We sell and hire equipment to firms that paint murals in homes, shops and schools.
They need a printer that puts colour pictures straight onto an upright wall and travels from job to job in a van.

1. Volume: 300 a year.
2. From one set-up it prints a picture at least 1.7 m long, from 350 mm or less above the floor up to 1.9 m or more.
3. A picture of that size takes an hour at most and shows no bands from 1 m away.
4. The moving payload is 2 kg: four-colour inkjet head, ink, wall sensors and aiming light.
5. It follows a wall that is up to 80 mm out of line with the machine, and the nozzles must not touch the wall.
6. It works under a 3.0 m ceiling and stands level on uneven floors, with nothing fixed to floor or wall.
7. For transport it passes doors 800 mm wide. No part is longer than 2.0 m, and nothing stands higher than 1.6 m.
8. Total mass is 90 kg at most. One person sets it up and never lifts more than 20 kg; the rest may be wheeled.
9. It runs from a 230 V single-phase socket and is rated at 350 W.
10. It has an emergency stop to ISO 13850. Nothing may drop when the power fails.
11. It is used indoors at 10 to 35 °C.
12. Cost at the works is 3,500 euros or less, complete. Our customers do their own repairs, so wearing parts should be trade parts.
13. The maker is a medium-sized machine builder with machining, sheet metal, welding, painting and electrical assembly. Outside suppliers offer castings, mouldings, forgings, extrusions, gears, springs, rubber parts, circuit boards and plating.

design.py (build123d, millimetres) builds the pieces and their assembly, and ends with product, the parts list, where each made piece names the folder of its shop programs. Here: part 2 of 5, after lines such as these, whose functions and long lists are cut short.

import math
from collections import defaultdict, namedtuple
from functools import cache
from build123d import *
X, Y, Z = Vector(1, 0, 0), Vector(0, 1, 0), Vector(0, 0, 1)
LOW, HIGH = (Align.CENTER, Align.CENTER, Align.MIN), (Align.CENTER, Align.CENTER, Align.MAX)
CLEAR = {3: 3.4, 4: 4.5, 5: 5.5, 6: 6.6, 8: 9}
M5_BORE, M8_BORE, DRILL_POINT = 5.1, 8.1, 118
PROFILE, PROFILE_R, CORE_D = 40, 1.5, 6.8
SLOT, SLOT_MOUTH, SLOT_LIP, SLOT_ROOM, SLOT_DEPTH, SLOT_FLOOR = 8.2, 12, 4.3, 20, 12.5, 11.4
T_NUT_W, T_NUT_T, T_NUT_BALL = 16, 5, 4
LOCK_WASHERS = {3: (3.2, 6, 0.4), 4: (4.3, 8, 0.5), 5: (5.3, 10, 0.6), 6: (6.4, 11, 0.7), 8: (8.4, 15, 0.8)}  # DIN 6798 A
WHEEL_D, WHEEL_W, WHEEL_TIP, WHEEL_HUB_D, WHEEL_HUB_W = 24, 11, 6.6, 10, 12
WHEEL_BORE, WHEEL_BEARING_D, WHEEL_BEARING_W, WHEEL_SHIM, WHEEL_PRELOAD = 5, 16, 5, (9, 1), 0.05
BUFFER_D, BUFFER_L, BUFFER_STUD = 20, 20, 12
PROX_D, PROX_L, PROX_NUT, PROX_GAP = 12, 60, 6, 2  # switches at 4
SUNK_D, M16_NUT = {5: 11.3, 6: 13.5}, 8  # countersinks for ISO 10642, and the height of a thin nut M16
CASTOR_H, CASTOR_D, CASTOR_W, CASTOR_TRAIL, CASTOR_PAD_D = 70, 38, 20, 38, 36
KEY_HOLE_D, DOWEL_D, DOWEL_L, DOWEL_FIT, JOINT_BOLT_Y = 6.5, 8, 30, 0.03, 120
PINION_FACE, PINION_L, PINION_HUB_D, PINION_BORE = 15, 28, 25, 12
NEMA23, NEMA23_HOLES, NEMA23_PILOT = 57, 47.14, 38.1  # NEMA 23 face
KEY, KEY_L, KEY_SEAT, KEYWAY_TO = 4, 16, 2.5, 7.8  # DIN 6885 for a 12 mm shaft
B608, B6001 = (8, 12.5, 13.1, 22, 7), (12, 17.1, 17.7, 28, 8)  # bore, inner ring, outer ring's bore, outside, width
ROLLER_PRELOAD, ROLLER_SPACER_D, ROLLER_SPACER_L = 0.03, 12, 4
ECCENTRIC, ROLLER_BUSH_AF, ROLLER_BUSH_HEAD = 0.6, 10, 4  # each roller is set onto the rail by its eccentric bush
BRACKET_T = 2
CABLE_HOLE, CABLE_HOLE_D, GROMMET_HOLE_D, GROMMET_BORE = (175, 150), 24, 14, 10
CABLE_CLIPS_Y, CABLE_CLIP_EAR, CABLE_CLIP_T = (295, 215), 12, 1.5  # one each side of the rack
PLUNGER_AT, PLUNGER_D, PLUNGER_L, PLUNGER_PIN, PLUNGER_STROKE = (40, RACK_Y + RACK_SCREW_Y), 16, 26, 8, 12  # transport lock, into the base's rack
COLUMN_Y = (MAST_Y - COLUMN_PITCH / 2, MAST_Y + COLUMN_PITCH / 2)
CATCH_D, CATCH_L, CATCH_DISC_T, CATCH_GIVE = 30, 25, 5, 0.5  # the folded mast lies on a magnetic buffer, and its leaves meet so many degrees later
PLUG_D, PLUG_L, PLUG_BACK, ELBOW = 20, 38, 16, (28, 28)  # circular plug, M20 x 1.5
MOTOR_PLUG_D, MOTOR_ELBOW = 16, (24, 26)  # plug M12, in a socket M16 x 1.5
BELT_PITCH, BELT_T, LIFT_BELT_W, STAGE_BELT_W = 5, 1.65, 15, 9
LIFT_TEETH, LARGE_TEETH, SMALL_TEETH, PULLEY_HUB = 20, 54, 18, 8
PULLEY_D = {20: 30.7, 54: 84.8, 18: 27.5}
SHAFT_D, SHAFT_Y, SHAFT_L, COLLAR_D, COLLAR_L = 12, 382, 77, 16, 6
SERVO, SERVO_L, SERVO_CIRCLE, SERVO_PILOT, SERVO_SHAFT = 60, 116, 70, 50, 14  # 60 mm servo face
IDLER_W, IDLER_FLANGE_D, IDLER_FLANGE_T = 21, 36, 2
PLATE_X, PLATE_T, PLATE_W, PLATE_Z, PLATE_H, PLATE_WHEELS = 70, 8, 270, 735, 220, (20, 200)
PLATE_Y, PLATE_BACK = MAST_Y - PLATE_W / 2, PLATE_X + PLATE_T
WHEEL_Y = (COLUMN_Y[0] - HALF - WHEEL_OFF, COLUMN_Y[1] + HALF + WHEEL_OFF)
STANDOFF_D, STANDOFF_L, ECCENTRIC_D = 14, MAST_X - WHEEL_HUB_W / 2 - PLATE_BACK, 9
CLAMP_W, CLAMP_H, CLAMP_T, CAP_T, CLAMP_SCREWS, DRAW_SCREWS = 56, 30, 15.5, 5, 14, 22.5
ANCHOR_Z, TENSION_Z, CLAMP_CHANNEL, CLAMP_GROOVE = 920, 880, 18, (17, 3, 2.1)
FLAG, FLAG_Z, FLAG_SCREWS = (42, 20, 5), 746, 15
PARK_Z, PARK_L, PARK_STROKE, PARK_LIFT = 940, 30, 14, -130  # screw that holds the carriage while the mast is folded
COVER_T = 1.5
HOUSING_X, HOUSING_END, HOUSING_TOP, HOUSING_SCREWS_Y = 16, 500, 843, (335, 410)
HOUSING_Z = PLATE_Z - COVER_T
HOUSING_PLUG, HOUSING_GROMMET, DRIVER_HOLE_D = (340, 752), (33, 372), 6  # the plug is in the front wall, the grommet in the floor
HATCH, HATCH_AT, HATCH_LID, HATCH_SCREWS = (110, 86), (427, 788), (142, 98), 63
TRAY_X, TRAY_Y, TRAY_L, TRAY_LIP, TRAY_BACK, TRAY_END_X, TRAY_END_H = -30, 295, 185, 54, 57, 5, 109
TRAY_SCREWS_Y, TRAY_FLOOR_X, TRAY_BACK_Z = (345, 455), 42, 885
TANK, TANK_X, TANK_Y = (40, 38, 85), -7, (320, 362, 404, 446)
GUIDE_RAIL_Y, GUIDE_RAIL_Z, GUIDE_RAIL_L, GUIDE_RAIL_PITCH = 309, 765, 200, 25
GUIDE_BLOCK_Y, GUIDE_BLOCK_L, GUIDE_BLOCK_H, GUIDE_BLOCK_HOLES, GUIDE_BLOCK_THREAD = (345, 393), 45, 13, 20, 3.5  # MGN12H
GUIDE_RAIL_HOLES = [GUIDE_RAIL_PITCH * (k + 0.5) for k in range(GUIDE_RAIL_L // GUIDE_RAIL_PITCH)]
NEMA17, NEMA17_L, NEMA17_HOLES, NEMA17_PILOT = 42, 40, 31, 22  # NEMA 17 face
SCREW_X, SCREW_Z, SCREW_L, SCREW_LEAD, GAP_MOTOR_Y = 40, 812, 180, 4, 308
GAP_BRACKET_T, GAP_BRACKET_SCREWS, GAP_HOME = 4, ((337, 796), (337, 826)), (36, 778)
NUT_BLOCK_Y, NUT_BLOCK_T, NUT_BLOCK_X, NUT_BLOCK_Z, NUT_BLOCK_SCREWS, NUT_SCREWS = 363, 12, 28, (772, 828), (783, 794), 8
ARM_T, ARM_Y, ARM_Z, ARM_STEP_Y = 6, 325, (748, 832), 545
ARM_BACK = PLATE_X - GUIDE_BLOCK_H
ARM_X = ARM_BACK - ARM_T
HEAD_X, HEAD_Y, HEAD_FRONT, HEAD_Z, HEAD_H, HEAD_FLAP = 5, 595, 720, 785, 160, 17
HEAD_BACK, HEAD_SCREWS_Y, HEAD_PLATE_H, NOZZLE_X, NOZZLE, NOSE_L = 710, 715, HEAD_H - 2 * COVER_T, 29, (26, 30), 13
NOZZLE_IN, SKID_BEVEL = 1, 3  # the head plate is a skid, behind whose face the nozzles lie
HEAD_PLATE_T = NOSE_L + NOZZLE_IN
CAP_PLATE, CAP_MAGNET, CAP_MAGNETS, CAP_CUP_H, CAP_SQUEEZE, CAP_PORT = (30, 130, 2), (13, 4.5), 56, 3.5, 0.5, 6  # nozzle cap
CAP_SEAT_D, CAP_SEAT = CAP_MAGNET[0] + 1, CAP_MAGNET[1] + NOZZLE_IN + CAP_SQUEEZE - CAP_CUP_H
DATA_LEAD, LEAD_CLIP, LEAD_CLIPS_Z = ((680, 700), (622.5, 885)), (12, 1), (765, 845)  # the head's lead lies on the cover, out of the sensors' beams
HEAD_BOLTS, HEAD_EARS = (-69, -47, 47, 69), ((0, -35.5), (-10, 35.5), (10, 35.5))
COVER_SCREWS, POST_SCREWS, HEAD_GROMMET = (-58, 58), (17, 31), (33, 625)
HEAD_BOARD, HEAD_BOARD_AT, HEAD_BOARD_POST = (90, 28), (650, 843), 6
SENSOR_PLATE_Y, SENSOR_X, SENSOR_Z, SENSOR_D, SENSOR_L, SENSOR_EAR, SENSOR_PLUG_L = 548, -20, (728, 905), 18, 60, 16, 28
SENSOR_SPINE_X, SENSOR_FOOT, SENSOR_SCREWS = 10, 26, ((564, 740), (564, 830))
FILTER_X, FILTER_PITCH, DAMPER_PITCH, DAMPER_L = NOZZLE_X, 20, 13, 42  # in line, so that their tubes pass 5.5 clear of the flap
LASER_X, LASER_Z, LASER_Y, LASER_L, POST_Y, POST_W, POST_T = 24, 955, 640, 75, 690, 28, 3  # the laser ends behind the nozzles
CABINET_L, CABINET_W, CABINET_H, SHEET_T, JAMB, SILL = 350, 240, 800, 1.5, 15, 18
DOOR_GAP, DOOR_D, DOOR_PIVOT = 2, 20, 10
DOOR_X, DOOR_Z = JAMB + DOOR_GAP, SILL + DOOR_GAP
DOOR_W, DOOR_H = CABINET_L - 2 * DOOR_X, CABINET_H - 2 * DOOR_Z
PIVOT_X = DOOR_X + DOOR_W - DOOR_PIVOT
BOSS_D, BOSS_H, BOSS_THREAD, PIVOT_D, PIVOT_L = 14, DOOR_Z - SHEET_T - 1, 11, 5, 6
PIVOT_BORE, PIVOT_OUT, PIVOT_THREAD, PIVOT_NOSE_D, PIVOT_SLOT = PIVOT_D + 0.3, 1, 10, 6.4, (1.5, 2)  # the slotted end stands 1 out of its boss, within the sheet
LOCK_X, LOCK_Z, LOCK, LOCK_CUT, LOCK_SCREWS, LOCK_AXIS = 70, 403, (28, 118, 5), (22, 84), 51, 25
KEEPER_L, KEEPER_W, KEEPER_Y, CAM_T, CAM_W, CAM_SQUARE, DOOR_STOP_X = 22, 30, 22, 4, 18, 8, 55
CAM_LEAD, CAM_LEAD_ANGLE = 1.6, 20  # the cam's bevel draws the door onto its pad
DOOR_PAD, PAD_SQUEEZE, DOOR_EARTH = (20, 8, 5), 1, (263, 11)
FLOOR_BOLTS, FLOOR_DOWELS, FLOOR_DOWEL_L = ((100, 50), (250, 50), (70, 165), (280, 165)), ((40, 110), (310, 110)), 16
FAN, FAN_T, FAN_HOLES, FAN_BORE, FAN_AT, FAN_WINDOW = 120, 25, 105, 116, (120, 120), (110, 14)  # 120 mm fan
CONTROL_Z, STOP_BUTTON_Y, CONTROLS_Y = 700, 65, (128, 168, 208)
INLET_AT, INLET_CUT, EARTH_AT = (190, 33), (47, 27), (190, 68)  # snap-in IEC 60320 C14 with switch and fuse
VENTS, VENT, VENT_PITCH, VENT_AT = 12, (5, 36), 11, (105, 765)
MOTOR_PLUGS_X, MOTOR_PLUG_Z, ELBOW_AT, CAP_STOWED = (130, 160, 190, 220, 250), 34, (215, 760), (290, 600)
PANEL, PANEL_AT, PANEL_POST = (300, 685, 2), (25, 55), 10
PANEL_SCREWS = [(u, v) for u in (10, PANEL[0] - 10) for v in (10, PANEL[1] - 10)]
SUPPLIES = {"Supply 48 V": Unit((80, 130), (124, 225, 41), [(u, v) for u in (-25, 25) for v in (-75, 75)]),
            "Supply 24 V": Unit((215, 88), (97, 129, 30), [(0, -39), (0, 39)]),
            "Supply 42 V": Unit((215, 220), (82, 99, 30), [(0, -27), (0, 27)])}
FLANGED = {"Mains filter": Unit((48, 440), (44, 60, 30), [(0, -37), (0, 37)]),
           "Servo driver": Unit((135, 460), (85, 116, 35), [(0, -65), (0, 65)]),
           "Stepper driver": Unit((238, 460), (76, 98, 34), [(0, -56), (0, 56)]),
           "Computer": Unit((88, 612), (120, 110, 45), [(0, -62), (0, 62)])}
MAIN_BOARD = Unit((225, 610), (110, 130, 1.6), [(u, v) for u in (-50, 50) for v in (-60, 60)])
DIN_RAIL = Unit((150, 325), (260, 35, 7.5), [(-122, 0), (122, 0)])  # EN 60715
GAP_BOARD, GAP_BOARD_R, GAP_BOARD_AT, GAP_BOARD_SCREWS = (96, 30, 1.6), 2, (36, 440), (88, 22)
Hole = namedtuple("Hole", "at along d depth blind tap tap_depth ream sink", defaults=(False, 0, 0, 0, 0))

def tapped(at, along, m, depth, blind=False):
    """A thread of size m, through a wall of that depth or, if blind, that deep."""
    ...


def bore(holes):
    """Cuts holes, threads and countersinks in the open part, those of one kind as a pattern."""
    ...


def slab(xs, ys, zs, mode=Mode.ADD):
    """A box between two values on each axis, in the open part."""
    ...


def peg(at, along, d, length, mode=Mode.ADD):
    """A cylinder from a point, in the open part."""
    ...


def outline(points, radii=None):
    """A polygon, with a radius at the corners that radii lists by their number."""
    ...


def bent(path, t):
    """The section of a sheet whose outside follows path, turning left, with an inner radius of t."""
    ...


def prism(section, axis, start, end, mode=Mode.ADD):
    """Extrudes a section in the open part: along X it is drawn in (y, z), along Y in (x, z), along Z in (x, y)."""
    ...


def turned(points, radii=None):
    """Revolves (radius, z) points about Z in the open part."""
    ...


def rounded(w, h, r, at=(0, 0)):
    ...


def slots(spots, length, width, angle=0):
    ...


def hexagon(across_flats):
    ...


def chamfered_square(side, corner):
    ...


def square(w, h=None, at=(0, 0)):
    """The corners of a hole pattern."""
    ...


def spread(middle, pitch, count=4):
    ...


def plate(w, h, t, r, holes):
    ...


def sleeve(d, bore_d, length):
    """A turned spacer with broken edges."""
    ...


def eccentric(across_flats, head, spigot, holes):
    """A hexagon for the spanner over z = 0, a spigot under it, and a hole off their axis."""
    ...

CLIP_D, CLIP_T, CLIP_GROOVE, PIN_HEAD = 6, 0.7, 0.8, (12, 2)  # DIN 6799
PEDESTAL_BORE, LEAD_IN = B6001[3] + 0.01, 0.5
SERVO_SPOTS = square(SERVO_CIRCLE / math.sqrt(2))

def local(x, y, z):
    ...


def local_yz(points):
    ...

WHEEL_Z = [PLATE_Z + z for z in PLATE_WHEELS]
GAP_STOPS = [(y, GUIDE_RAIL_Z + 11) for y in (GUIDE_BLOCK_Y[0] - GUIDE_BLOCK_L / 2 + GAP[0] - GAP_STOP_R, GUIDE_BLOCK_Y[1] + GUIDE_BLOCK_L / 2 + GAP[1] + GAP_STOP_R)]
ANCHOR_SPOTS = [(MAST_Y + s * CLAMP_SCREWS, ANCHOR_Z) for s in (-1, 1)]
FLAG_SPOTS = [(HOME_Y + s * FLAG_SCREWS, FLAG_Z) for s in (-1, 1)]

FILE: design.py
CARRIAGE_HOLES = [*(tapped(local(PLATE_X, GUIDE_RAIL_Y + y, GUIDE_RAIL_Z), X, 3, PLATE_T) for y in GUIDE_RAIL_HOLES),
                  *(tapped(local(PLATE_X, *p), X, 4, PLATE_T) for p in (*FLAG_SPOTS, *((y, TRAY_BACK_Z) for y in TRAY_SCREWS_Y))),
                  *(tapped(local(PLATE_X, *p), X, 5, PLATE_T) for p in (*GAP_STOPS, *ANCHOR_SPOTS, *((WHEEL_Y[0], z) for z in WHEEL_Z))),
                  tapped(local(PLATE_X, COLUMN_Y[1], PARK_Z), X, 6, PLATE_T), *(Hole(local(PLATE_X, *p), X, CLEAR[4], PLATE_T) for p in GAP_BRACKET_SCREWS),
                  *(Hole(local(PLATE_X, WHEEL_Y[1], z + ECCENTRIC), X, ECCENTRIC_D - 0.2, PLATE_T, ream=ECCENTRIC_D) for z in WHEEL_Z)]
CARRIAGE_EDGE_HOLES = [tapped(local(PLATE_X + PLATE_T / 2, y, PLATE_Z), Z, 4, 10, True) for y in HOUSING_SCREWS_Y]


def make_carriage_plate():
    with BuildPart() as part:
        prism(rounded(PLATE_W, PLATE_H, 4, (PLATE_W / 2, PLATE_H / 2)), X, 0, PLATE_T)
        bore(CARRIAGE_HOLES + CARRIAGE_EDGE_HOLES)
    return part.part


def make_wheel_standoff():
    return sleeve(STANDOFF_D, M5_BORE, STANDOFF_L)


ECCENTRIC_SPIGOT = (ECCENTRIC_D - 0.04, PLATE_T - 1)
ECCENTRIC_HOLES = [Hole((ECCENTRIC, 0, -ECCENTRIC_SPIGOT[1]), Z, M5_BORE, STANDOFF_L + ECCENTRIC_SPIGOT[1])]


def make_eccentric_bush():
    """Turned with a spanner, it closes its wheel on the column."""
    return eccentric(STANDOFF_D, STANDOFF_L, ECCENTRIC_SPIGOT, ECCENTRIC_HOLES)


CLAMP_HOLES = [Hole((s * CLAMP_SCREWS, 0, 0), Z, CLEAR[5], CLAMP_T) for s in (-1, 1)]
ANCHOR_DRAW_HOLES = [Hole((s * DRAW_SCREWS, CLAMP_H / 2, CLAMP_T / 2), -Y, CLEAR[5], CLAMP_H) for s in (-1, 1)]
TENSION_DRAW_HOLES = [tapped((s * DRAW_SCREWS, CLAMP_H / 2, CLAMP_T / 2), -Y, 5, 20, True) for s in (-1, 1)]
CLAMP_GROOVES = spread(0, BELT_PITCH, 6)


def belt_block_section():
    return rounded(CLAMP_W, CLAMP_H, 1)


def belt_block(draw_holes):
    """The belt's end lies in the channel along y, with six teeth in the grooves."""
    length, width, depth = CLAMP_GROOVE
    with BuildPart() as part:
        prism(belt_block_section(), Z, 0, CLAMP_T)
        slab((-CLAMP_CHANNEL / 2, CLAMP_CHANNEL / 2), (-CLAMP_H, CLAMP_H), (0, BELT_T), Mode.SUBTRACT)
        prism(slots([(0, y) for y in CLAMP_GROOVES], length, width), Z, BELT_T, BELT_T + depth, Mode.SUBTRACT)
        bore(CLAMP_HOLES + draw_holes)
    return part.part


def make_anchor_block():
    return belt_block(ANCHOR_DRAW_HOLES)


def make_tension_block():
    return belt_block(TENSION_DRAW_HOLES)


TENSION_CAP_HOLES = [tapped((s * CLAMP_SCREWS, 0, CAP_T), -Z, 5, CAP_T) for s in (-1, 1)]


def make_anchor_cap():
    return plate(CLAMP_W, CLAMP_H, CAP_T, 2, [Hole((s * CLAMP_SCREWS, 0, 0), Z, CLEAR[5], CAP_T) for s in (-1, 1)])


def make_tension_cap():
    return plate(CLAMP_W, CLAMP_H, CAP_T, 2, TENSION_CAP_HOLES)


FLAG_HOLES = [Hole((s * FLAG_SCREWS, 0, FLAG[2]), -Z, CLEAR[4], FLAG[2]) for s in (-1, 1)]


def make_home_flag():
    return plate(*FLAG, 2, FLAG_HOLES)


GAP_MOTOR_SPOTS = square(NEMA17_HOLES, at=(SCREW_X, SCREW_Z))
GAP_BRACKET_HOLES = [*(tapped(local(PLATE_X, *p), -X, 4, GAP_BRACKET_T) for p in GAP_BRACKET_SCREWS),
                     *(Hole(local(x, GAP_MOTOR_Y, z), Y, CLEAR[3], GAP_BRACKET_T) for x, z in GAP_MOTOR_SPOTS)]


def make_gap_bracket():
    """Holds the gap motor, and under it the home sensor."""
    t, face, front = GAP_BRACKET_T, GAP_MOTOR_Y - PLATE_Y, SCREW_X - NEMA17 / 2 - PLATE_X
    low, high = (SCREW_Z - PLATE_Z + s * 24 for s in (-1, 1))
    with BuildPart() as part:
        prism(bent([(front, face), (0, face), (0, face + 38)], t), Z, low, high)
        prism(rounded(26, 40, 3, (GAP_HOME[0] - PLATE_X, GAP_HOME[1] - PLATE_Z + 9)), Y, face, face + t)
        bore(Hole(local(x, GAP_MOTOR_Y, z), Y, d, t) for x, z, d in ((SCREW_X, SCREW_Z, NEMA17_PILOT + 0.3), (*GAP_HOME, PROX_D + 0.3)))
        bore(GAP_BRACKET_HOLES)
    return part.part


NUT_BLOCK_HOLES = [Hole((0, 0, NUT_BLOCK_T), -Z, 10.3, NUT_BLOCK_T), *(Hole((0, s * NUT_SCREWS, NUT_BLOCK_T), -Z, CLEAR[3], NUT_BLOCK_T) for s in (-1, 1))]
NUT_BLOCK_SIDE_HOLES = [Hole((SCREW_X - NUT_BLOCK_X, z - SCREW_Z, NUT_BLOCK_T / 2), -X, CLEAR[4], ARM_X - NUT_BLOCK_X) for z in NUT_BLOCK_SCREWS]


def nut_block_section():
    return rounded(ARM_X - NUT_BLOCK_X, NUT_BLOCK_Z[1] - NUT_BLOCK_Z[0], 1, (SCREW_X - (ARM_X + NUT_BLOCK_X) / 2, sum(NUT_BLOCK_Z) / 2 - SCREW_Z))


def make_nut_block():
    """The lead screw runs along z; the arm lies on its -x side."""
    with BuildPart() as part:
        prism(nut_block_section(), Z, 0, NUT_BLOCK_T)
        bore(NUT_BLOCK_HOLES + NUT_BLOCK_SIDE_HOLES)
    return part.part


GUIDE_BLOCK_SPOTS = [p for y in GUIDE_BLOCK_Y for p in square(GUIDE_BLOCK_HOLES, at=(y, GUIDE_RAIL_Z))]
NUT_BLOCK_SPOTS = [(NUT_BLOCK_Y + NUT_BLOCK_T / 2, z) for z in NUT_BLOCK_SCREWS]
HEAD_BOLT_SPOTS = [(HEAD_SCREWS_Y, HEAD_Z + z) for z in HEAD_BOLTS]
HEAD_BOARD_SPOTS = square(HEAD_BOARD[0] - 8, HEAD_BOARD[1] - 8, HEAD_BOARD_AT)
ARM_HOLES = [*(Hole(local(ARM_X, *p), X, CLEAR[3], ARM_T) for p in GUIDE_BLOCK_SPOTS), *(Hole(local(ARM_X, *p), X, CLEAR[4], ARM_T) for p in HEAD_BOLT_SPOTS),
             *(tapped(local(ARM_X, *p), X, 4, ARM_T) for p in (*NUT_BLOCK_SPOTS, *SENSOR_SCREWS)), *(tapped(local(ARM_X, *p), X, 3, ARM_T) for p in HEAD_BOARD_SPOTS)]


def make_slide_arm():
    low, high = (HEAD_Z + s * HEAD_PLATE_H / 2 for s in (-1, 1))
    points = [(ARM_Y, ARM_Z[0]), (ARM_STEP_Y, ARM_Z[0]), (ARM_STEP_Y, low), (HEAD_FRONT, low), (HEAD_FRONT, high), (ARM_STEP_Y, high), (ARM_STEP_Y, ARM_Z[1]), (ARM_Y, ARM_Z[1])]
    with BuildPart() as part:
        prism(outline(local_yz(points), {0: 3, 1: 8, 2: 5, 5: 5, 6: 8, 7: 3}), X, ARM_X - PLATE_X, ARM_BACK - PLATE_X)
        bore(ARM_HOLES)
    return part.part


GAP_BOARD_SPOTS = square(GAP_BOARD_SCREWS[1], GAP_BOARD_SCREWS[0], GAP_BOARD_AT)
HATCH_SPOTS = [(HATCH_AT[0] + s * HATCH_SCREWS, HATCH_AT[1]) for s in (-1, 1)]


def make_housing():
    """Covers the gap slide; its floor carries the gap board, and a driver reaches the board's screws through its top.

    Its front has the hose's plug, and a hatch over the board's sockets and the lead screw."""
    t, front, top, length = COVER_T, HOUSING_X - PLATE_X, HOUSING_TOP - PLATE_Z, HOUSING_END - PLATE_Y
    with BuildPart() as part:
        prism(bent([(0, top), (front, top), (front, -t), (PLATE_T + 2, -t)], t), Y, 2 * t, length)
        prism(bent([(front, 3 * t), (front, 0), (-0.5, 0)], t), Z, 2 * t, top - 3 * t)
        floor = [(*HOUSING_GROMMET, GROMMET_HOLE_D), *((*p, 4.2) for p in GAP_BOARD_SPOTS), *((PLATE_X + PLATE_T / 2, y, CLEAR[4]) for y in HOUSING_SCREWS_Y)]
        bore(Hole(local(x, y, HOUSING_Z), Z, d, t) for x, y, d in floor)
        bore(Hole(local(TRAY_FLOOR_X, y, HOUSING_TOP), -Z, 5.4, t) for y in TRAY_SCREWS_Y)
        bore(Hole(local(*p, HOUSING_TOP), -Z, DRIVER_HOLE_D, t) for p in GAP_BOARD_SPOTS)
        prism(rounded(*HATCH, 5, local(HOUSING_X, *HATCH_AT)[1:]), X, front, front + t, Mode.SUBTRACT)
        bore(Hole(local(HOUSING_X, y, z), X, d, t) for y, z, d in ((*HOUSING_PLUG, PLUG_D + 0.3), *((*p, 5.4) for p in HATCH_SPOTS)))
    return part.part


def make_hatch_lid():
    return plate(*HATCH_LID, COVER_T, 4, [Hole((s * HATCH_SCREWS, 0, 0), Z, CLEAR[4], COVER_T) for s in (-1, 1)])


def make_ink_tray():
    t, front, floor, near = COVER_T, TRAY_X - PLATE_X, HOUSING_TOP - PLATE_Z, TRAY_Y - PLATE_Y
    with BuildPart() as part:
        prism(bent([(front, floor + TRAY_LIP), (front, floor), (0, floor), (0, floor + TRAY_BACK)], t), Y, near + 2 * t, near + TRAY_L)
        prism(bent([(near, floor + TRAY_END_H), (near, floor), (near + 3 * t, floor)], t), X, TRAY_END_X - PLATE_X, -3 * t)
        bore(Hole(local(x, y, HOUSING_TOP), Z, CLEAR[4], t) for x, ys in ((TANK_X, TANK_Y), (TRAY_FLOOR_X, TRAY_SCREWS_Y)) for y in ys)
        bore(Hole(local(PLATE_X, y, TRAY_BACK_Z), -X, CLEAR[4], t) for y in TRAY_SCREWS_Y)
    return part.part


def make_gap_board():
    """Reads both distance sensors and drives the gap motor."""
    return plate(*GAP_BOARD, GAP_BOARD_R, [Hole((*p, 0), Z, 3.2, GAP_BOARD[2]) for p in square(*GAP_BOARD_SCREWS)])


# ---------------------------------------------------------------- head

HEAD_SIDES = (HEAD_X + COVER_T - NOZZLE_X, ARM_X - NOZZLE_X)
HEAD_EAR_HOLES = [tapped((*p, HEAD_PLATE_T), -Z, 3, 7, True) for p in HEAD_EARS]
HEAD_EDGE_Z = HEAD_BACK + HEAD_PLATE_T - HEAD_SCREWS_Y
HEAD_EDGE_HOLES = [*(tapped((HEAD_SIDES[1], y, HEAD_EDGE_Z), -X, 4, 8, True) for y in HEAD_BOLTS),
                   *(tapped((HEAD_SIDES[0], y, HEAD_EDGE_Z), X, 3, 8, True) for y in COVER_SCREWS),
                   *(tapped((x - NOZZLE_X, HEAD_PLATE_H / 2, HEAD_EDGE_Z), -Y, 3, 8, True) for x in POST_SCREWS)]
CAP_SPOTS = [(0, s * CAP_MAGNETS) for s in (-1, 1)]
CAP_SEAT_HOLES = [tapped((*p, CAP_SEAT), Z, 5, HEAD_PLATE_T - CAP_SEAT)._replace(sink=SUNK_D[5]) for p in CAP_SPOTS]


def head_plate_section():
    return outline([(HEAD_SIDES[0], -HEAD_PLATE_H / 2), (HEAD_SIDES[1], -HEAD_PLATE_H / 2), (HEAD_SIDES[1], HEAD_PLATE_H / 2), (HEAD_SIDES[0], HEAD_PLATE_H / 2)], {0: 4, 3: 4})


def nozzle_window():
    return rounded(NOZZLE[0] + 1, NOZZLE[1] + 1, 3.5)


def make_head_plate():
    """The wall is on its -z side, where it rides over a bump before the nozzles in its window can touch.

    The nozzle cap's magnets drop into its two seats, onto the heads of steel screws."""
    with BuildPart() as part:
        prism(head_plate_section(), Z, 0, HEAD_PLATE_T)
        chamfer(part.edges().group_by(Axis.Z)[0], SKID_BEVEL)
        prism(nozzle_window(), Z, 0, HEAD_PLATE_T, Mode.SUBTRACT)
        bore(Hole((*p, 0), Z, CAP_SEAT_D, CAP_SEAT) for p in CAP_SPOTS)
        bore(HEAD_EAR_HOLES + HEAD_EDGE_HOLES + CAP_SEAT_HOLES)
    return part.part


def make_cap_plate():
    """Presses the capping cup on the nozzles between jobs, and while a syringe on the cup's port draws the ink through."""
    t = CAP_PLATE[2]
    return plate(*CAP_PLATE, 8, [Hole((0, 0, 0), Z, CAP_PORT, t), *(Hole((*p, 0), Z, CLEAR[3], t) for p in CAP_SPOTS)])


def make_head_cover():
    """From the middle of its rear edge; the ink tubes pass beside the flap."""
    t, w, h, length = COVER_T, ARM_BACK - HEAD_X, HEAD_H / 2, HEAD_FRONT - HEAD_Y
    screws_y = HEAD_SCREWS_Y - HEAD_Y
    with BuildPart() as part:
        prism(bent([(w, h), (0, h), (0, -h), (w, -h)], t), Y, 2 * t, length)
        prism(bent([(0, 3 * t), (0, 0), (HEAD_FLAP, 0)], t), Z, 3 * t - h, h - 3 * t)
        bore([*(Hole((0, screws_y, z), X, CLEAR[3], t) for z in COVER_SCREWS), *(Hole((x - HEAD_X, screws_y, h), -Z, CLEAR[3], t) for x in POST_SCREWS),
              Hole((HEAD_GROMMET[0] - HEAD_X, HEAD_GROMMET[1] - HEAD_Y, h), -Z, GROMMET_HOLE_D, t)])
    return part.part


FILTER_Z, DAMPER_Z = spread(HEAD_Z, FILTER_PITCH), spread(HEAD_Z, DAMPER_PITCH)


def make_sensor_plate():
    """A spine with the four ink filters, and an ear for each distance sensor. The origin is on the arm, level with the nozzles.

    Each filter slides out of its open slot once its nut is eased"""
    t, ear, spine, tip = BRACKET_T, SENSOR_EAR, SENSOR_SPINE_X - ARM_X, SENSOR_X - SENSOR_EAR - ARM_X
    low, high = (z - HEAD_Z for z in SENSOR_Z)
    points = [(tip, low - ear), (-2 * t, low - ear), (-2 * t, high + ear), (tip, high + ear), (tip, high - ear), (spine, high - ear), (spine, low + ear), (tip, low + ear)]
    with BuildPart() as part:
        prism(outline(points, {0: 8, 2: 8, 3: 8, 4: 8, 5: 4, 6: 4, 7: 8}), Y, 0, t)
        prism(bent([(-3 * t, 0), (0, 0), (0, SENSOR_FOOT)], t), Z, SENSOR_SCREWS[0][1] - HEAD_Z - 10, SENSOR_SCREWS[1][1] - HEAD_Z + 10)
        prism(slots([(spine, z - HEAD_Z) for z in FILTER_Z], 2 * (FILTER_X - SENSOR_SPINE_X) + CLEAR[6], CLEAR[6]), Y, 0, t, Mode.SUBTRACT)
        bore([*(Hole((SENSOR_X - ARM_X, 0, z), Y, SENSOR_D + 0.3, t) for z in (low, high)),
              *(Hole((0, y - SENSOR_PLATE_Y, z - HEAD_Z), -X, CLEAR[4], t) for y, z in SENSOR_SCREWS)])
    return part.part


HEAD_TOP = HEAD_Z + HEAD_H / 2


def make_laser_post():
    t, rise = POST_T, LASER_Z - HEAD_TOP
    with BuildPart() as part:
        prism(bent([(0, rise + POST_W / 2), (0, 0), (HEAD_FRONT - POST_Y, 0)], t), X, -POST_W / 2, POST_W / 2)
        bore([Hole((0, 0, rise), Y, SENSOR_D + 0.3, t), *(Hole((x - LASER_X, HEAD_SCREWS_Y - POST_Y, 0), Z, CLEAR[3], t) for x in POST_SCREWS)])
    return part.part


# ---------------------------------------------------------------- cabinet

FAN_SPOTS = square(FAN_HOLES, at=FAN_AT)
PANEL_SPOTS = [(PANEL_AT[0] + u, PANEL_AT[1] + v) for u, v in PANEL_SCREWS]


def make_cabinet_shell():
    """Control wall, back and fan wall, with a jamb at each side of the door."""
    t, length, w = SHEET_T, CABINET_L, CABINET_W
    with BuildPart() as part:
        prism(bent([(length - JAMB, 0), (length, 0), (length, w), (0, w), (0, 0), (JAMB, 0)], t), Z, 0, CABINET_H)
        controls = [(STOP_BUTTON_Y, CONTROL_Z, 22.3), *((y, CONTROL_Z, 16.3) for y in CONTROLS_Y), (*EARTH_AT, CLEAR[4])]
        bore(Hole((0, y, z), X, d, t) for y, z, d in controls)
        prism(rounded(INLET_CUT[0] + 0.4, INLET_CUT[1] + 0.4, 2, INLET_AT), X, 0, t, Mode.SUBTRACT)
        prism(Pos(*FAN_AT) * chamfered_square(*FAN_WINDOW), X, length - t, length, Mode.SUBTRACT)
        bore(Hole((length, *p), -X, CLEAR[4], t) for p in FAN_SPOTS)
        bore(Hole((x, w, z), -Y, d, t) for x, z, d in ((*ELBOW_AT, PLUG_D + 0.3), *((x, MOTOR_PLUG_Z, MOTOR_PLUG_D + 0.3) for x in MOTOR_PLUGS_X), *((*p, 7.1) for p in PANEL_SPOTS)))
        prism(slots([(x, VENT_AT[1]) for x in spread(VENT_AT[0], VENT_PITCH, VENTS)], VENT[1], VENT[0], 90), Y, w - t, w, Mode.SUBTRACT)
    return part.part


def cabinet_end(way, holes):
    """Top (way = -1) or floor (1): it lies inside the shell, with a lip between the jambs."""
    t, lip = SHEET_T, (JAMB + 0.2, CABINET_L - JAMB - 0.2)
    section = [(0, way * SILL), (0, 0), (4 * t, 0)][::way]
    with BuildPart() as part:
        prism(rounded(CABINET_L - 2 * t, CABINET_W - 2 * t, t, (CABINET_L / 2, CABINET_W / 2)), Z, *sorted((0, way * t)))
        slab((lip[0] - t, lip[1] + t), (0, 2 * t + 1), (-t, t), Mode.SUBTRACT)
        prism(bent(section, t), X, *lip)
        bore(Hole((x, y, 0), Z * way, d, t) for x, y, d in ((PIVOT_X, DOOR_PIVOT, 8.5), *holes))
    return part.part


def make_cabinet_top():
    return cabinet_end(-1, [])


def make_cabinet_floor():
    """A hole and a slot take the deck's two dowels."""
    with BuildPart() as part:
        add(cabinet_end(1, [(*CABLE_HOLE, GROMMET_HOLE_D), (*FLOOR_DOWELS[0], DOWEL_D + 0.3), *((*p, CLEAR[6] + 0.4) for p in FLOOR_BOLTS)]))
        prism(slots(FLOOR_DOWELS[1:], DOWEL_D + 3, DOWEL_D + 0.3), Z, 0, SHEET_T, Mode.SUBTRACT)
    return part.part


BOSS_HOLE = tapped((0, 0, 0), Z, 8, BOSS_THREAD, True)


def make_pivot_boss():
    """Welded into the top and the floor. The cone at the bottom of its M8 hole is the pivot's seat, and the pin passes on through."""
    with BuildPart() as part:
        add(sleeve(BOSS_D, PIVOT_BORE, BOSS_H))
        bore([BOSS_HOLE])
    return part.part


def pivot_points():
    """From the slotted end: thread, nose, the shoulder that fits the boss's cone, and the pin."""
    r, nose, end = PIVOT_D / 2, PIVOT_NOSE_D / 2, PIVOT_OUT + BOSS_H + PIVOT_L
    seat = [(radius, PIVOT_OUT + BOSS_HOLE.depth + (CORE_D / 2 - radius) / math.tan(math.radians(DRILL_POINT / 2))) for radius in (nose, r)]
    return [(0, 0), (4, 0), (4, PIVOT_THREAD - (4 - nose)), (nose, PIVOT_THREAD), *seat, (r, end - LEAD_IN), (r - LEAD_IN, end), (0, end)]


def make_door_pivot():
    """A slotted M8 screw that is tightened on its shoulder, and whose plain end carries the door."""
    with BuildPart() as part:
        turned(pivot_points())
        Box(10, *PIVOT_SLOT, align=LOW, mode=Mode.SUBTRACT)
    return part.part


LOCK_SPOTS = [(LOCK_X, LOCK_Z + s * LOCK_SCREWS) for s in (-1, 1)]


def make_door():
    """A pan, open toward +y, from its lower left corner."""
    t, w, h = SHEET_T, DOOR_W, DOOR_H
    with BuildPart() as part:
        prism(bent([(0, DOOR_D), (0, 0), (w, 0), (w, DOOR_D)], t), Z, 2 * t, h - 2 * t)
        prism(bent([(DOOR_D, h), (0, h), (0, 0), (DOOR_D, 0)], t), X, 2 * t, w - 2 * t)
        prism(rounded(LOCK_CUT[0] + 0.4, LOCK_CUT[1] + 0.4, 2, (LOCK_X - DOOR_X, LOCK_Z - DOOR_Z)), Y, 0, t, Mode.SUBTRACT)
        bore(Hole((x - DOOR_X, 0, z - DOOR_Z), Y, CLEAR[4], t) for x, z in LOCK_SPOTS)
        bore(Hole((w - DOOR_PIVOT, DOOR_PIVOT, z), way, PIVOT_BORE, t) for z, way in ((0, Z), (h, -Z)))
        bore([Hole((DOOR_EARTH[0] - DOOR_X, DOOR_EARTH[1], 0), Z, 4, t)])
    return part.part


def make_keeper():
    """Welded in twice: on the wall the lock's cam goes behind it, and on the floor it carries the pad that the door shuts against."""
    with BuildPart() as part:
        prism(bent([(0, KEEPER_L), (0, 0), (KEEPER_L, 0)], BRACKET_T), Z, -KEEPER_W / 2, KEEPER_W / 2)
    return part.part


CAM_L = LOCK_X - JAMB


def cam_blank():
    with BuildPart() as part:
        prism(slots([((CAM_L - CAM_W / 2) / 2, 0)], CAM_L + CAM_W / 2, CAM_W), Z, 0, CAM_T)
        Box(CAM_SQUARE + 0.2, CAM_SQUARE + 0.2, CAM_T, align=LOW, mode=Mode.SUBTRACT)
    return part.part


def make_lock_cam():
    """Its face z = 0 goes behind the keeper, with the bevelled edge ahead."""
    edge, run = CAM_W / 2, CAM_LEAD / math.tan(math.radians(CAM_LEAD_ANGLE))
    with BuildPart() as part:
        add(cam_blank())
        prism(outline([(edge - run, 0), (edge, 0), (edge, CAM_LEAD)]), X, -CAM_W, CAM_L, Mode.SUBTRACT)
    return part.part


def unit_spots(units):
    return [(unit.at[0] + u, unit.at[1] + v) for unit in units for u, v in unit.screws]


PANEL_NUTS = unit_spots([*FLANGED.values(), DIN_RAIL])


def make_back_plate():
    w, h, t = PANEL
    with BuildPart() as part:
        prism(rounded(w, h, 4, (w / 2, h / 2)), Z, 0, t)
        bore(Hole((*p, 0), Z, d, t) for spots, d in ((PANEL_SCREWS, CLEAR[5]), (unit_spots(SUPPLIES.values()), CLEAR[4]), (unit_spots([MAIN_BOARD]), 4.2), (PANEL_NUTS, 5.4)) for p in spots)
    return part.part


# ---------------------------------------------------------------- standard parts

HEADS = {"Cap": {3: 5.5, 4: 7, 5: 8.5, 6: 10, 8: 13}, "Button": {3: 5.7, 4: 7.6, 5: 9.5, 6: 10.5, 8: 14}}
KEYS = {"Cap": {3: 2.5, 4: 3, 5: 4, 6: 5, 8: 6}, "Button": {3: 2, 4: 2.5, 5: 3, 6: 4, 8: 5}, "Sunk": {5: 3, 6: 4}, "Set": {4: 2, 6: 3}}
SCREW_STANDARDS = {"Cap": "ISO4762", "Button": "ISO7380", "Sunk": "ISO10642", "Set": "ISO4026"}


def screw(kind, m, length):
    r, edge = m / 2, min(0.12 * m, 0.6)
    if kind == "Cap":
        h = HEADS[kind][m] / 2
        head = [(r, 0), (h, 0), (h, 0.9 * m), (0.9 * h, m), (0, m)]
    elif kind == "Button":
        h = HEADS[kind][m] / 2
        head = [(r, 0), (h, 0), (h, 0.08 * m), (0.9 * h, 0.22 * m), (0.68 * h, 0.41 * m), (0.42 * h, 0.55 * m), (0, 0.55 * m)]
    else:
        head = [(r, -0.62 * m), (1.12 * m, 0), (0, 0)] if kind == "Sunk" else [(r, 0), (0, 0)]
    top = head[-1][1]
    with BuildPart() as part:
        turned([(0, -length), (r - edge, -length), (r, edge - length), *head])
        prism(hexagon(KEYS[kind][m]), Z, top - 0.45 * m, top, Mode.SUBTRACT)
    return part.part


def nut(m, across_flats, height, collar=0):
    with BuildPart() as part:
        prism(hexagon(across_flats), Z, 0, height)
        if collar:
            peg((0, 0, height), Z, 0.9 * across_flats, collar)
        peg((0, 0, 0), Z, m, height + collar, Mode.SUBTRACT)
    return part.part

def ring(bore_d, d, height):
    with BuildPart() as part:
        turned([(bore_d / 2, 0), (d / 2, 0), (d / 2, height), (bore_d / 2, height)])
    return part.part


def inner_ring(bearing):
    return ring(bearing[0], bearing[1], bearing[4])


def outer_ring(bearing):
    return ring(*bearing[2:])


def wing_nut():
    with BuildPart() as part:
        turned([(0, 0), (8, 0), (6.4, 10.4), (0, 10.4)])
        prism(outline([(-6, 3.7), (6, 3.7), (20, 15), (18, 20.8), (13, 20.8), (5, 10.4), (-5, 10.4), (-13, 20.8), (-18, 20.8), (-20, 15)]), Y, -1.6, 1.6)
        peg((0, 0, 0), Z, 8, 21, Mode.SUBTRACT)
    return part.part


def dowel(length):
    r = DOWEL_D / 2
    with BuildPart() as part:
        turned([(0, 0), (r - 0.8, 0), (r, 0.8), (r, length - 0.8), (r - 0.8, length), (0, length)])
    return part.part


def diamond_pin():
    """Its free half bears only along x: it levels the far rails, and leaves the gauge to the rungs."""
    with BuildPart() as part:
        add(dowel(DOWEL_L))
        for s in (-1, 1):
            prism(outline([(6 * s, 0), (6 * s, 6 * s), (-6 * s, 6 * s), (-6 * s, 0), (0, 3.3 * s)]), Z, 0, DOWEL_L / 2, Mode.SUBTRACT)
    return part.part


def e_clip():
    with BuildPart() as part:
        add(ring(CLIP_D, 12, CLIP_T))
        slab((0, 7), (-2.6, 2.6), (0, CLIP_T), Mode.SUBTRACT)
    return part.part


LOCK_WASHER = LOCK_WASHERS[4]  # on the earth studs, where its teeth bite through the paint
LUG_D, LUG_T, LUG_ARM, LUG_BARREL = 8, 0.8, 9, (4.4, 8)


def earth_lug():
    with BuildPart() as part:
        add(ring(LOCK_WASHER[0], LUG_D, LUG_T))
        slab((LUG_D / 2 - 1, LUG_ARM), (-1.5, 1.5), (0, LUG_T))
        with Locations((LUG_ARM, 0, LUG_BARREL[1] / 2)):
            Cylinder(LUG_BARREL[0] / 2, LUG_BARREL[1])
    return part.part


def clinch_nut(m, shank, d, height):
    with BuildPart() as part:
        turned([(m / 2, -0.9), (shank / 2, -0.9), (shank / 2, 0), (d / 2, 0), (d / 2, height), (m / 2, height)])
    return part.part


def clinch_stud(m, length):
    with BuildPart() as part:
        turned([(0, 0), (m / 2, 0), (m / 2, length - 0.12 * m), (0.38 * m, length), (0, length)])
    return part.part


def cable_clip():
    """Presses two 4 mm leads, which run along y, against z = 0."""
    with BuildPart() as part:
        slab((-5.7, 5.7), (-5, 5), (0, 5.2))
        slab((0, CABLE_CLIP_EAR + 5), (-5, 5), (0, CABLE_CLIP_T))
        slab((-4.5, 4.5), (-5, 5), (0, 4), Mode.SUBTRACT)
        bore([Hole((CABLE_CLIP_EAR, 0, 0), Z, CLEAR[4], CABLE_CLIP_T)])
    return part.part


def door_pad():
    return plate(*DOOR_PAD, 1, [])


def lead_clip():
    """Sticks on z = 0, and holds a 4 mm lead that runs along y."""
    side, t = LEAD_CLIP
    with BuildPart() as part:
        prism(rounded(side, side, 2), Z, 0, t)
        slab((-3.2, 3.2), (-3, 3), (t, t + 5.2))
        slab((-2.1, 2.1), (-3, 3), (t, t + 4.2), Mode.SUBTRACT)
        slab((-1.5, 1.5), (-3, 3), (t, t + 5.2), Mode.SUBTRACT)
    return part.part


def grommet():
    r, hole = GROMMET_BORE / 2, GROMMET_HOLE_D / 2
    with BuildPart() as part:
        turned([(r, -1.5), (hole + 1, -1.5), (hole + 1.5, 0), (hole, 0), (hole, COVER_T), (hole + 0.7, COVER_T), (hole, COVER_T + 1.5), (r, COVER_T + 1.5)])
    return part.part


def parallel_key():
    with BuildPart() as part:
        prism(slots([(0, 0)], KEY_L, KEY), Z, 0, KEY)
    return part.part


def t_nut(m):
    """z = 0 is the profile's face; the slot runs along x. A sprung ball keeps it where it is put."""
    with BuildPart() as part:
        with Locations((5.5, 0, T_NUT_BALL / 2 - SLOT_DEPTH)):
            Sphere(T_NUT_BALL / 2)
        slab((-8, 8), (-T_NUT_W / 2, T_NUT_W / 2), (-SLOT_LIP - T_NUT_T, -SLOT_LIP))
        slab((-8, 8), (-3.9, 3.9), (-SLOT_LIP, 2 - SLOT_LIP))
        peg((0, 0, 0), -Z, m, SLOT_DEPTH, Mode.SUBTRACT)
    return part.part


# ---------------------------------------------------------------- bought units: mechanics

CASTOR_AXLE, CASTOR_STEM, THUMBWHEEL_Z = (CASTOR_TRAIL, CASTOR_D / 2 + 1 - CASTOR_H), 11, (-34, -24)


def castor_body():
    """A bell with a window for the thumbwheel, and two cheeks for the wheel. The stem's shoulder is at z = 0."""
    (x, z), w, room, (low, high) = CASTOR_AXLE, CASTOR_W / 2 + 0.5, CASTOR_PAD_D + 1, THUMBWHEEL_Z
    with BuildPart() as part:
        turned([(0, -59), (26, -59), (22, -14), (20, -12), (20, -5), (0, -5)], {1: 2})
        prism(hexagon(17), Z, -5, 0)
        peg((0, 0, 0), Z, 8, CASTOR_STEM)
        prism(outline([(8, -15), (20, -15), (x + 8, z + 2), (x + 6, z - 8), (8, z - 8)], {2: 8, 3: 5}), Y, -w - 4, w + 4)
        peg((x, -w, z), Y, CASTOR_D + 3, 2 * w, Mode.SUBTRACT)
        peg((x, -w - 6, z), Y, 8, 2 * w + 12)
        slab((-30, 4), (-30, 30), (low - 0.1, high + 2), Mode.SUBTRACT)
        bore([Hole((0, 0, low - 0.1), Z, room, high - low + 2.1), Hole((0, 0, -CASTOR_H), Z, room, 24), Hole((0, 0, -CASTOR_H), Z, 12.1, 55)])
    return part.part


def castor_foot():
    """Thumbwheel, screw and rubber pad, wound down until the wheel is off the floor."""
    r, (low, high) = CASTOR_PAD_D / 2, THUMBWHEEL_Z
    with BuildPart() as part:
        turned([(0, -CASTOR_H), (r, -CASTOR_H), (r, 14 - CASTOR_H), (6, 17 - CASTOR_H), (6, low), (r, low), (r, high), (6, high), (6, -15), (0, -15)])
        with Locations((0, 0, low)), PolarLocations(r + 1, 10):
            Cylinder(3.5, high - low, align=LOW, mode=Mode.SUBTRACT)
    return part.part


def castor_wheel():
    r, w = CASTOR_D / 2, CASTOR_W / 2
    with BuildPart() as part:
        turned([(4.05, -w), (r, -w), (r, w), (4.05, w)], {1: 3, 2: 3})
    return part.part


def wheel_hub():
    """The inner rings of both bearings, with a shim between them and one at each end."""
    with BuildPart() as part:
        Cylinder(WHEEL_SHIM[0] / 2, WHEEL_HUB_W)
        with Locations(*((0, 0, s * (WHEEL_SHIM[1] + WHEEL_BEARING_W) / 2) for s in (-1, 1))):
            Cylinder(WHEEL_HUB_D / 2, WHEEL_BEARING_W)
        Cylinder(WHEEL_BORE / 2, WHEEL_HUB_W, mode=Mode.SUBTRACT)
    return part.part


def wheel_tyre():
    r, w, tip, hub = WHEEL_D / 2, WHEEL_W / 2, WHEEL_TIP / 2, WHEEL_HUB_D / 2 + 0.01
    seat = [(hub, 0.5 - w), (WHEEL_BEARING_D / 2, 0.5 - w), (WHEEL_BEARING_D / 2, -w), (r - w + tip, -w), (r, -tip)]
    with BuildPart() as part:
        turned(seat + [(x, -z) for x, z in seat[::-1]])
    return part.part


def buffer(d=BUFFER_D, length=BUFFER_L):
    with BuildPart() as part:
        turned([(0, -BUFFER_STUD), (3, -BUFFER_STUD), (3, 0), (d / 2, 0), (d / 2, length), (0, length)], {4: 1})
    return part.part


def catch_disc():
    with BuildPart() as part:
        Cylinder(CATCH_D / 2, CATCH_DISC_T, align=LOW)
        bore([Hole((0, 0, CATCH_DISC_T), -Z, CLEAR[6], CATCH_DISC_T, sink=SUNK_D[6])])
    return part.part


PLUNGER_COLLAR, PLUNGER_TOP = (11, 14, 18), PLUNGER_L + 8  # diameter of the pin's collar, and its two faces


def plunger():
    """The thread's end is z = 0."""
    d, low, high = PLUNGER_COLLAR
    with BuildPart() as part:
        peg((0, 0, 0), Z, PLUNGER_D, PLUNGER_L)
        prism(hexagon(19), Z, PLUNGER_L, PLUNGER_TOP)
        bore([Hole((0, 0, 0), Z, PLUNGER_PIN + 0.05, PLUNGER_TOP), Hole((0, 0, low - PLUNGER_STROKE), Z, d + 0.1, high - low + PLUNGER_STROKE)])
    return part.part


def plunger_pin():
    """Pulled up, and turned into its rest position."""
    r, (d, low, high), knob = PLUNGER_PIN / 2, PLUNGER_COLLAR, PLUNGER_TOP + PLUNGER_STROKE + 0.5
    with BuildPart() as part:
        turned([(0, 0), (r - 0.8, 0), (r, 0.8), (r, low), (d / 2, low), (d / 2, high), (r, high), (r, knob), (8, knob), (8, knob + 10), (12.5, knob + 14), (12.5, knob + 21), (0, knob + 21)], {11: 3})
    return part.part


GEARBOX_L, STEPPER_L, GEARBOX_SHAFT = 55, 56, 40


def travel_motor():
    """Planetary gearbox on z = 0, with the stepper on top of it."""
    top = GEARBOX_L + STEPPER_L
    with BuildPart() as part:
        for zs in ((0, 12), (GEARBOX_L - 14, GEARBOX_L + 5), (top - 10, top)):
            prism(rounded(NEMA23, NEMA23, 4), Z, *zs)
        peg((0, 0, 0), Z, NEMA23 - 3, GEARBOX_L)
        prism(chamfered_square(NEMA23 - 1, 9), Z, GEARBOX_L, top)
        peg((0, 0, 0), -Z, NEMA23_PILOT, 2)
        peg((0, 0, top - 10), -X, 10, NEMA23 / 2 + 4)
        bore([Hole((0, 0, -2), Z, PINION_BORE + 0.2, 12), *(Hole((*p, 0), Z, 5, 10) for p in square(NEMA23_HOLES))])
    return part.part


def keyed_shaft(d, zs, key, key_zs):
    with BuildPart() as part:
        peg((0, 0, zs[0]), Z, d - 0.02, zs[1] - zs[0])
        prism(slots([(0, sum(key_zs) / 2)], key_zs[1] - key_zs[0], key - 0.02, 90), X, 0, d / 2 + 0.38 * key)
    return part.part


def travel_motor_shaft():
    return keyed_shaft(PINION_BORE, (-GEARBOX_SHAFT, 9.9), KEY, (3 - GEARBOX_SHAFT, 23 - GEARBOX_SHAFT))


SERVO_OUTLETS = (-22, -74, -106)  # power, brake, encoder


def lift_servo():
    """Motor, brake and encoder, one behind the other under z = 0."""
    with BuildPart() as part:
        prism(rounded(SERVO, SERVO, 4), Z, -8, 0)
        prism(chamfered_square(SERVO, 10), Z, 20 - SERVO_L, -8)
        prism(chamfered_square(SERVO - 4, 10), Z, -SERVO_L, 20 - SERVO_L)
        peg((0, 0, 0), Z, SERVO_PILOT, 3)
        for z in SERVO_OUTLETS:
            peg((0, 0, z), Y, 12, SERVO / 2 + 6)
        bore([Hole((0, 0, 3), -Z, SERVO_SHAFT + 0.2, 13), *(Hole((*p, 0), -Z, CLEAR[5], 8) for p in SERVO_SPOTS), *(Hole((*p, -8), -Z, 10, SERVO_L) for p in SERVO_SPOTS)])
    return part.part


def lift_servo_shaft():
    return keyed_shaft(SERVO_SHAFT, (-9.9, 30), 5, (8, 27))


Pulley = namedtuple("Pulley", "teeth belt bore key hub")
LIFT_PULLEY, LARGE_PULLEY, SMALL_PULLEY = Pulley(LIFT_TEETH, LIFT_BELT_W, SHAFT_D, KEY, 25), Pulley(LARGE_TEETH, STAGE_BELT_W, SHAFT_D, KEY, 30), Pulley(SMALL_TEETH, STAGE_BELT_W, SERVO_SHAFT, 5, 26)


def pulley_middle(p):
    """From the hub's end to the middle of the belt."""
    return PULLEY_HUB + 2 + p.belt / 2


def pulley_section(teeth):
    r = PULLEY_D[teeth] / 2
    with BuildSketch() as sketch:
        Circle(r)
        with PolarLocations(r - 0.55, teeth, 180 / teeth):
            Circle(1.6, mode=Mode.SUBTRACT)
    return sketch.sketch


def idler():
    """Toothed, so that the belt runs without ripple; a bearing is pressed against each side of its inner rib."""
    w = IDLER_W / 2
    with BuildPart() as part:
        prism(pulley_section(LIFT_TEETH), Z, -w, w)
        for way in (Z, -Z):
            peg(way * w, -way, IDLER_FLANGE_D, IDLER_FLANGE_T)
        bore([Hole(Z * w, -Z, B608[3] - 3, IDLER_W), *(Hole(way * w, -way, B608[3] - 0.01, w - ROLLER_SPACER_L / 2, sink=B608[3] + 2 * LEAD_IN) for way in (Z, -Z))])
    return part.part


def pulley(p):
    """Flanged, with its hub on z = 0, the keyway on +x and the set screw on +y."""
    r, start, end = PULLEY_D[p.teeth] / 2, PULLEY_HUB + 1, PULLEY_HUB + 3 + p.belt
    with BuildPart() as part:
        prism(pulley_section(p.teeth), Z, start, end)
        for z in (PULLEY_HUB, end):
            peg((0, 0, z), Z, 2 * r + 5, 1)
        peg((0, 0, 0), Z, p.hub, PULLEY_HUB)
        bore([Hole((0, 0, 0), Z, p.bore, end + 1), Hole((0, 0, PULLEY_HUB / 2), Y, 4, p.hub)])
        slab((0, p.bore / 2 + 0.45 * p.key), (-p.key / 2, p.key / 2), (0, end + 1), Mode.SUBTRACT)
    return part.part


def belt(teeth_a, teeth_b, centres, width):
    """The back of a toothed belt, round a pulley at the origin and one on +x."""
    a, b = PULLEY_D[teeth_a] / 2, PULLEY_D[teeth_b] / 2
    lean = math.asin((a - b) / centres)
    s, c = math.sin(lean), math.cos(lean)
    with BuildPart() as part:
        for more, mode in ((BELT_T, Mode.ADD), (0, Mode.SUBTRACT)):
            p, q = a + more, b + more
            with BuildSketch():
                with BuildLine():
                    ThreePointArc((p * s, p * c), (-p, 0), (p * s, -p * c))
                    ThreePointArc((centres + q * s, q * c), (centres + q, 0), (centres + q * s, -q * c))
                    for side in (-1, 1):
                        Line((p * s, side * p * c), (centres + q * s, side * q * c))
                make_face()
            extrude(amount=width / 2, both=True, mode=mode)
    return part.part


def guide_section(play=0):
    """MGN12: 12 wide and 8 high, with a ball groove in each flank."""
    side = [(6 + play, 0), (6 + play, 4.5 - play), (5 + play, 5.5), (6 + play, 6.5 + play), (6 + play, 8 + play)]
    return outline(side + [(-y, z) for y, z in side[::-1]])


def guide_rail():
    with BuildPart() as part:
        prism(guide_section(), X, 0, GUIDE_RAIL_L)
        bore(Hole((x, 0, 8), -Z, d, depth) for x in GUIDE_RAIL_HOLES for d, depth in ((3.5, 8), (6, 4.5)))
    return part.part


def guide_block():
    with BuildPart() as part:
        slab((-GUIDE_BLOCK_L / 2, GUIDE_BLOCK_L / 2), (-13.5, 13.5), (3, GUIDE_BLOCK_H))
        prism(guide_section(0.03), X, -GUIDE_BLOCK_L, GUIDE_BLOCK_L, Mode.SUBTRACT)
        bore(Hole((*p, GUIDE_BLOCK_H), -Z, 3, GUIDE_BLOCK_THREAD) for p in square(GUIDE_BLOCK_HOLES))
    return part.part


def gap_motor():
    with BuildPart() as part:
        for zs in ((-9, 0), (-NEMA17_L, 9 - NEMA17_L)):
            prism(chamfered_square(NEMA17, 4), Z, *zs)
        prism(chamfered_square(NEMA17 - 0.6, 6), Z, -NEMA17_L, 0)
        peg((0, 0, 0), Z, NEMA17_PILOT, 2)
        bore([Hole((0, 0, 2), -Z, 8.2, 12), *(Hole((*p, 0), -Z, 3, 6) for p in square(NEMA17_HOLES))])
    return part.part


def lead_screw():
    with BuildPart() as part:
        turned([(0, -9.9), (4, -9.9), (4, SCREW_L - 1), (3, SCREW_L), (0, SCREW_L)])
    return part.part


NUT_FLANGE = 3.5


def lead_nut():
    with BuildPart() as part:
        turned([(4.05, -NUT_FLANGE), (10.8, -NUT_FLANGE), (10.8, 0), (5.1, 0), (5.1, 22), (4.05, 22)])
        bore(Hole((0, s * NUT_SCREWS, 0), -Z, 3, NUT_FLANGE) for s in (-1, 1))
    return part.part


LOCK_BACK, CAM_Y = 18, KEEPER_Y + BRACKET_T


def lock_case():
    """Flush swing-handle lock: the door's face is z = 0, and y is up."""
    with BuildPart() as part:
        prism(rounded(LOCK[0], LOCK[1], 5), Z, 0, LOCK[2])
        prism(rounded(*LOCK_CUT, 2), Z, -LOCK_BACK, 0)
        bore([Hole((0, LOCK_AXIS, LOCK[2]), -Z, 12.2, LOCK[2] + LOCK_BACK), *(Hole((0, s * LOCK_SCREWS, 0), Z, 4, LOCK[2] - 0.5) for s in (-1, 1))])
    return part.part


def lock_handle():
    with BuildPart() as part:
        prism(rounded(18, 86, 6, (0, -32)), Z, LOCK[2] + 0.2, LOCK[2] + 4)
        peg((0, 0, -CAM_Y), Z, 12, CAM_Y + LOCK[2] + 1)
        slab((-CAM_SQUARE / 2, CAM_SQUARE / 2), (-CAM_SQUARE / 2, CAM_SQUARE / 2), (-CAM_Y - CAM_T + 0.3, -CAM_Y))
        bore([Hole((0, 0, -CAM_Y - CAM_T), Z, 6, 14)])
        slab((-0.8, 0.8), (-63, -55), (LOCK[2] + 2, LOCK[2] + 4), Mode.SUBTRACT)
    return part.part


# ---------------------------------------------------------------- bought units: ink

HEAD_BODY, HEAD_EAR_T, SPIGOT = (40, 60, 22), 4, (3, 6)
TANK_NECK, TANK_OUTLET, TANK_THREAD = (16, 10), (6, 8), 10


def print_head():
    """Its ears lie on z = 0, with the nozzle plate toward -z and four ink spigots behind."""
    w, h, t = HEAD_BODY
    with BuildPart() as part:
        prism(rounded(w, h, 2), Z, 0, t)
        prism(rounded(w - 8, h + 20, 4), Z, 0, HEAD_EAR_T)
        prism(rounded(*NOZZLE, 3.5), Z, -NOSE_L, 0)
        for z in DAMPER_Z:
            peg((0, z - HEAD_Z, t), Z, *SPIGOT)
        bore(Hole((*p, 0), Z, 3.2, HEAD_EAR_T) for p in HEAD_EARS)
    return part.part


def capping_cup():
    """Its back lies on z = 0, with the lip toward -z and the port through the plate."""
    w, h = NOZZLE
    with BuildPart() as part:
        prism(rounded(w - 1, h - 1, 3), Z, -CAP_CUP_H, 0)
        prism(rounded(w - 3, h - 3, 2), Z, -CAP_CUP_H, -1.5, Mode.SUBTRACT)
        peg((0, 0, 0), Z, CAP_PORT + 0.4, 12)
        bore([Hole((0, 0, 12), -Z, 2, 12 + CAP_CUP_H), Hole((0, 0, 12), -Z, 4, 8)])
    return part.part


def pot_magnet():
    with BuildPart() as part:
        peg((0, 0, 0), -Z, *CAP_MAGNET)
        peg((0, 0, 0), Z, 3, 7)
    return part.part


def damper():
    with BuildPart() as part:
        prism(rounded(28, DAMPER_L, 5, (0, DAMPER_L / 2)), Z, -4, 4)
        peg((0, DAMPER_L, 0), Y, 3, 6)
        peg((0, 0, 0), Y, SPIGOT[0], SPIGOT[1] + 1, Mode.SUBTRACT)
    return part.part


def ink_filter():
    with BuildPart() as part:
        turned([(0, -15), (1.5, -15), (1.5, -9), (3, -9), (3, 0), (5.5, 0), (5.5, 22), (1.5, 25), (1.5, 31), (0, 31)])
    return part.part


def ink_tank():
    w, d, h = TANK
    with BuildPart() as part:
        prism(rounded(w, d, 4), Z, 0, h)
        prism(rounded(w - 3, d - 3, 2.5), Z, 1.5, h - 1.5, Mode.SUBTRACT)
        peg((0, 0, h), Z, *TANK_NECK)
        peg((0, 0, 0), Z, 10, TANK_THREAD + 2)
        peg((w / 2, 0, TANK_OUTLET[1]), X, SPIGOT[0], TANK_OUTLET[0])
        bore([Hole((0, 0, h - 2), Z, TANK_NECK[0] - 4, TANK_NECK[1] + 2), Hole((0, 0, 0), Z, 4, TANK_THREAD), Hole((w / 2 - 2, 0, TANK_OUTLET[1]), X, 1.6, TANK_OUTLET[0] + 2)])
    return part.part


def tank_cap():
    r, h = TANK_NECK[0] / 2, TANK_NECK[1] - 1
    with BuildPart() as part:
        turned([(0.5, 0), (r, 0), (r, -h), (r + 3, -h), (r + 3, 2), (r + 2, 3), (0.5, 3)])
    return part.part


# ---------------------------------------------------------------- bought units: electrics

def barrel(d, length):
    """A threaded sensor or laser, with its working face on z = 0."""
    with BuildPart() as part:
        turned([(0, 0.5), (d / 2 - 2, 0.5), (d / 2 - 2, 0), (d / 2, 0), (d / 2, length), (0, length)])
    return part.part


def distance_sensor():
    with BuildPart() as part:
        add(barrel(SENSOR_D, SENSOR_L))
        peg((0, 0, SENSOR_L), Z, 12, 8)
    return part.part


def sensor_plug():
    with BuildPart() as part:
        turned([(0, 8), (6, 8), (6, 0), (7.5, 0), (7.5, 12), (6, 13), (6, 20), (3, SENSOR_PLUG_L), (0, SENSOR_PLUG_L)])
    return part.part


def circular_plug(elbow=False):
    """Panel socket with its plug coupled; the panel's face is z = 0, and the elbow turns toward +y."""
    r = PLUG_D / 2
    with BuildPart() as part:
        turned([(0, -PLUG_BACK), (7, -PLUG_BACK), (7, -10), (r, -10), (r, 0), (13, 0), (13, 3), (11, 3), (11, 6), (13, 6), (13, 16), (11, 16), (11, PLUG_L), (0, PLUG_L)])
        if elbow:
            peg((0, 0, ELBOW[0]), Y, 19, ELBOW[1])
    return part.part


def motor_plug():
    """The same in a smaller size, always with an elbow."""
    r, (out, length) = MOTOR_PLUG_D / 2, MOTOR_ELBOW
    with BuildPart() as part:
        turned([(0, -PLUG_BACK), (5, -PLUG_BACK), (5, -10), (r, -10), (r, 0), (10, 0), (10, 3), (6, 3), (6, 6), (8, 6), (8, 16), (7, 16), (7, out + 7), (0, out + 7)])
        peg((0, 0, out), Y, 12, length)
    return part.part


CONTROL_BACK, STOP_BACK = 28, 42


def panel_fitting(button):
    """16 mm push button or USB socket."""
    with BuildPart() as part:
        turned([(0, -CONTROL_BACK), (6, -CONTROL_BACK), (6, -18), (8, -18), (8, 0), (11, 0), (11, 2), (9, 4), (0, 4)])
        if button:
            peg((0, 0, 4), Z, 13, 3)
        else:
            slab((-6.3, 6.3), (-2.6, 2.6), (-6, 4), Mode.SUBTRACT)
    return part.part


def stop_button():
    with BuildPart() as part:
        turned([(0, -STOP_BACK), (9.5, -STOP_BACK), (9.5, -16), (11, -16), (11, 1), (15, 1), (15, 8), (7.1, 8), (7.1, 2), (0, 2)])
    return part.part


def stop_mushroom():
    with BuildPart() as part:
        turned([(0, 6), (7, 6), (7, 12), (20, 14), (20, 20), (14, 24), (0, 25)], {4: 2, 5: 8})
    return part.part


def stop_legend():
    return plate(60, 60, 1, 4, [Hole((0, 0, 0), Z, 22.2, 1)])


INLET_BACK, BOOT_Z, BOOT_T, BOOT_STRETCH = 26, (-38, -18), 1.5, 1.4
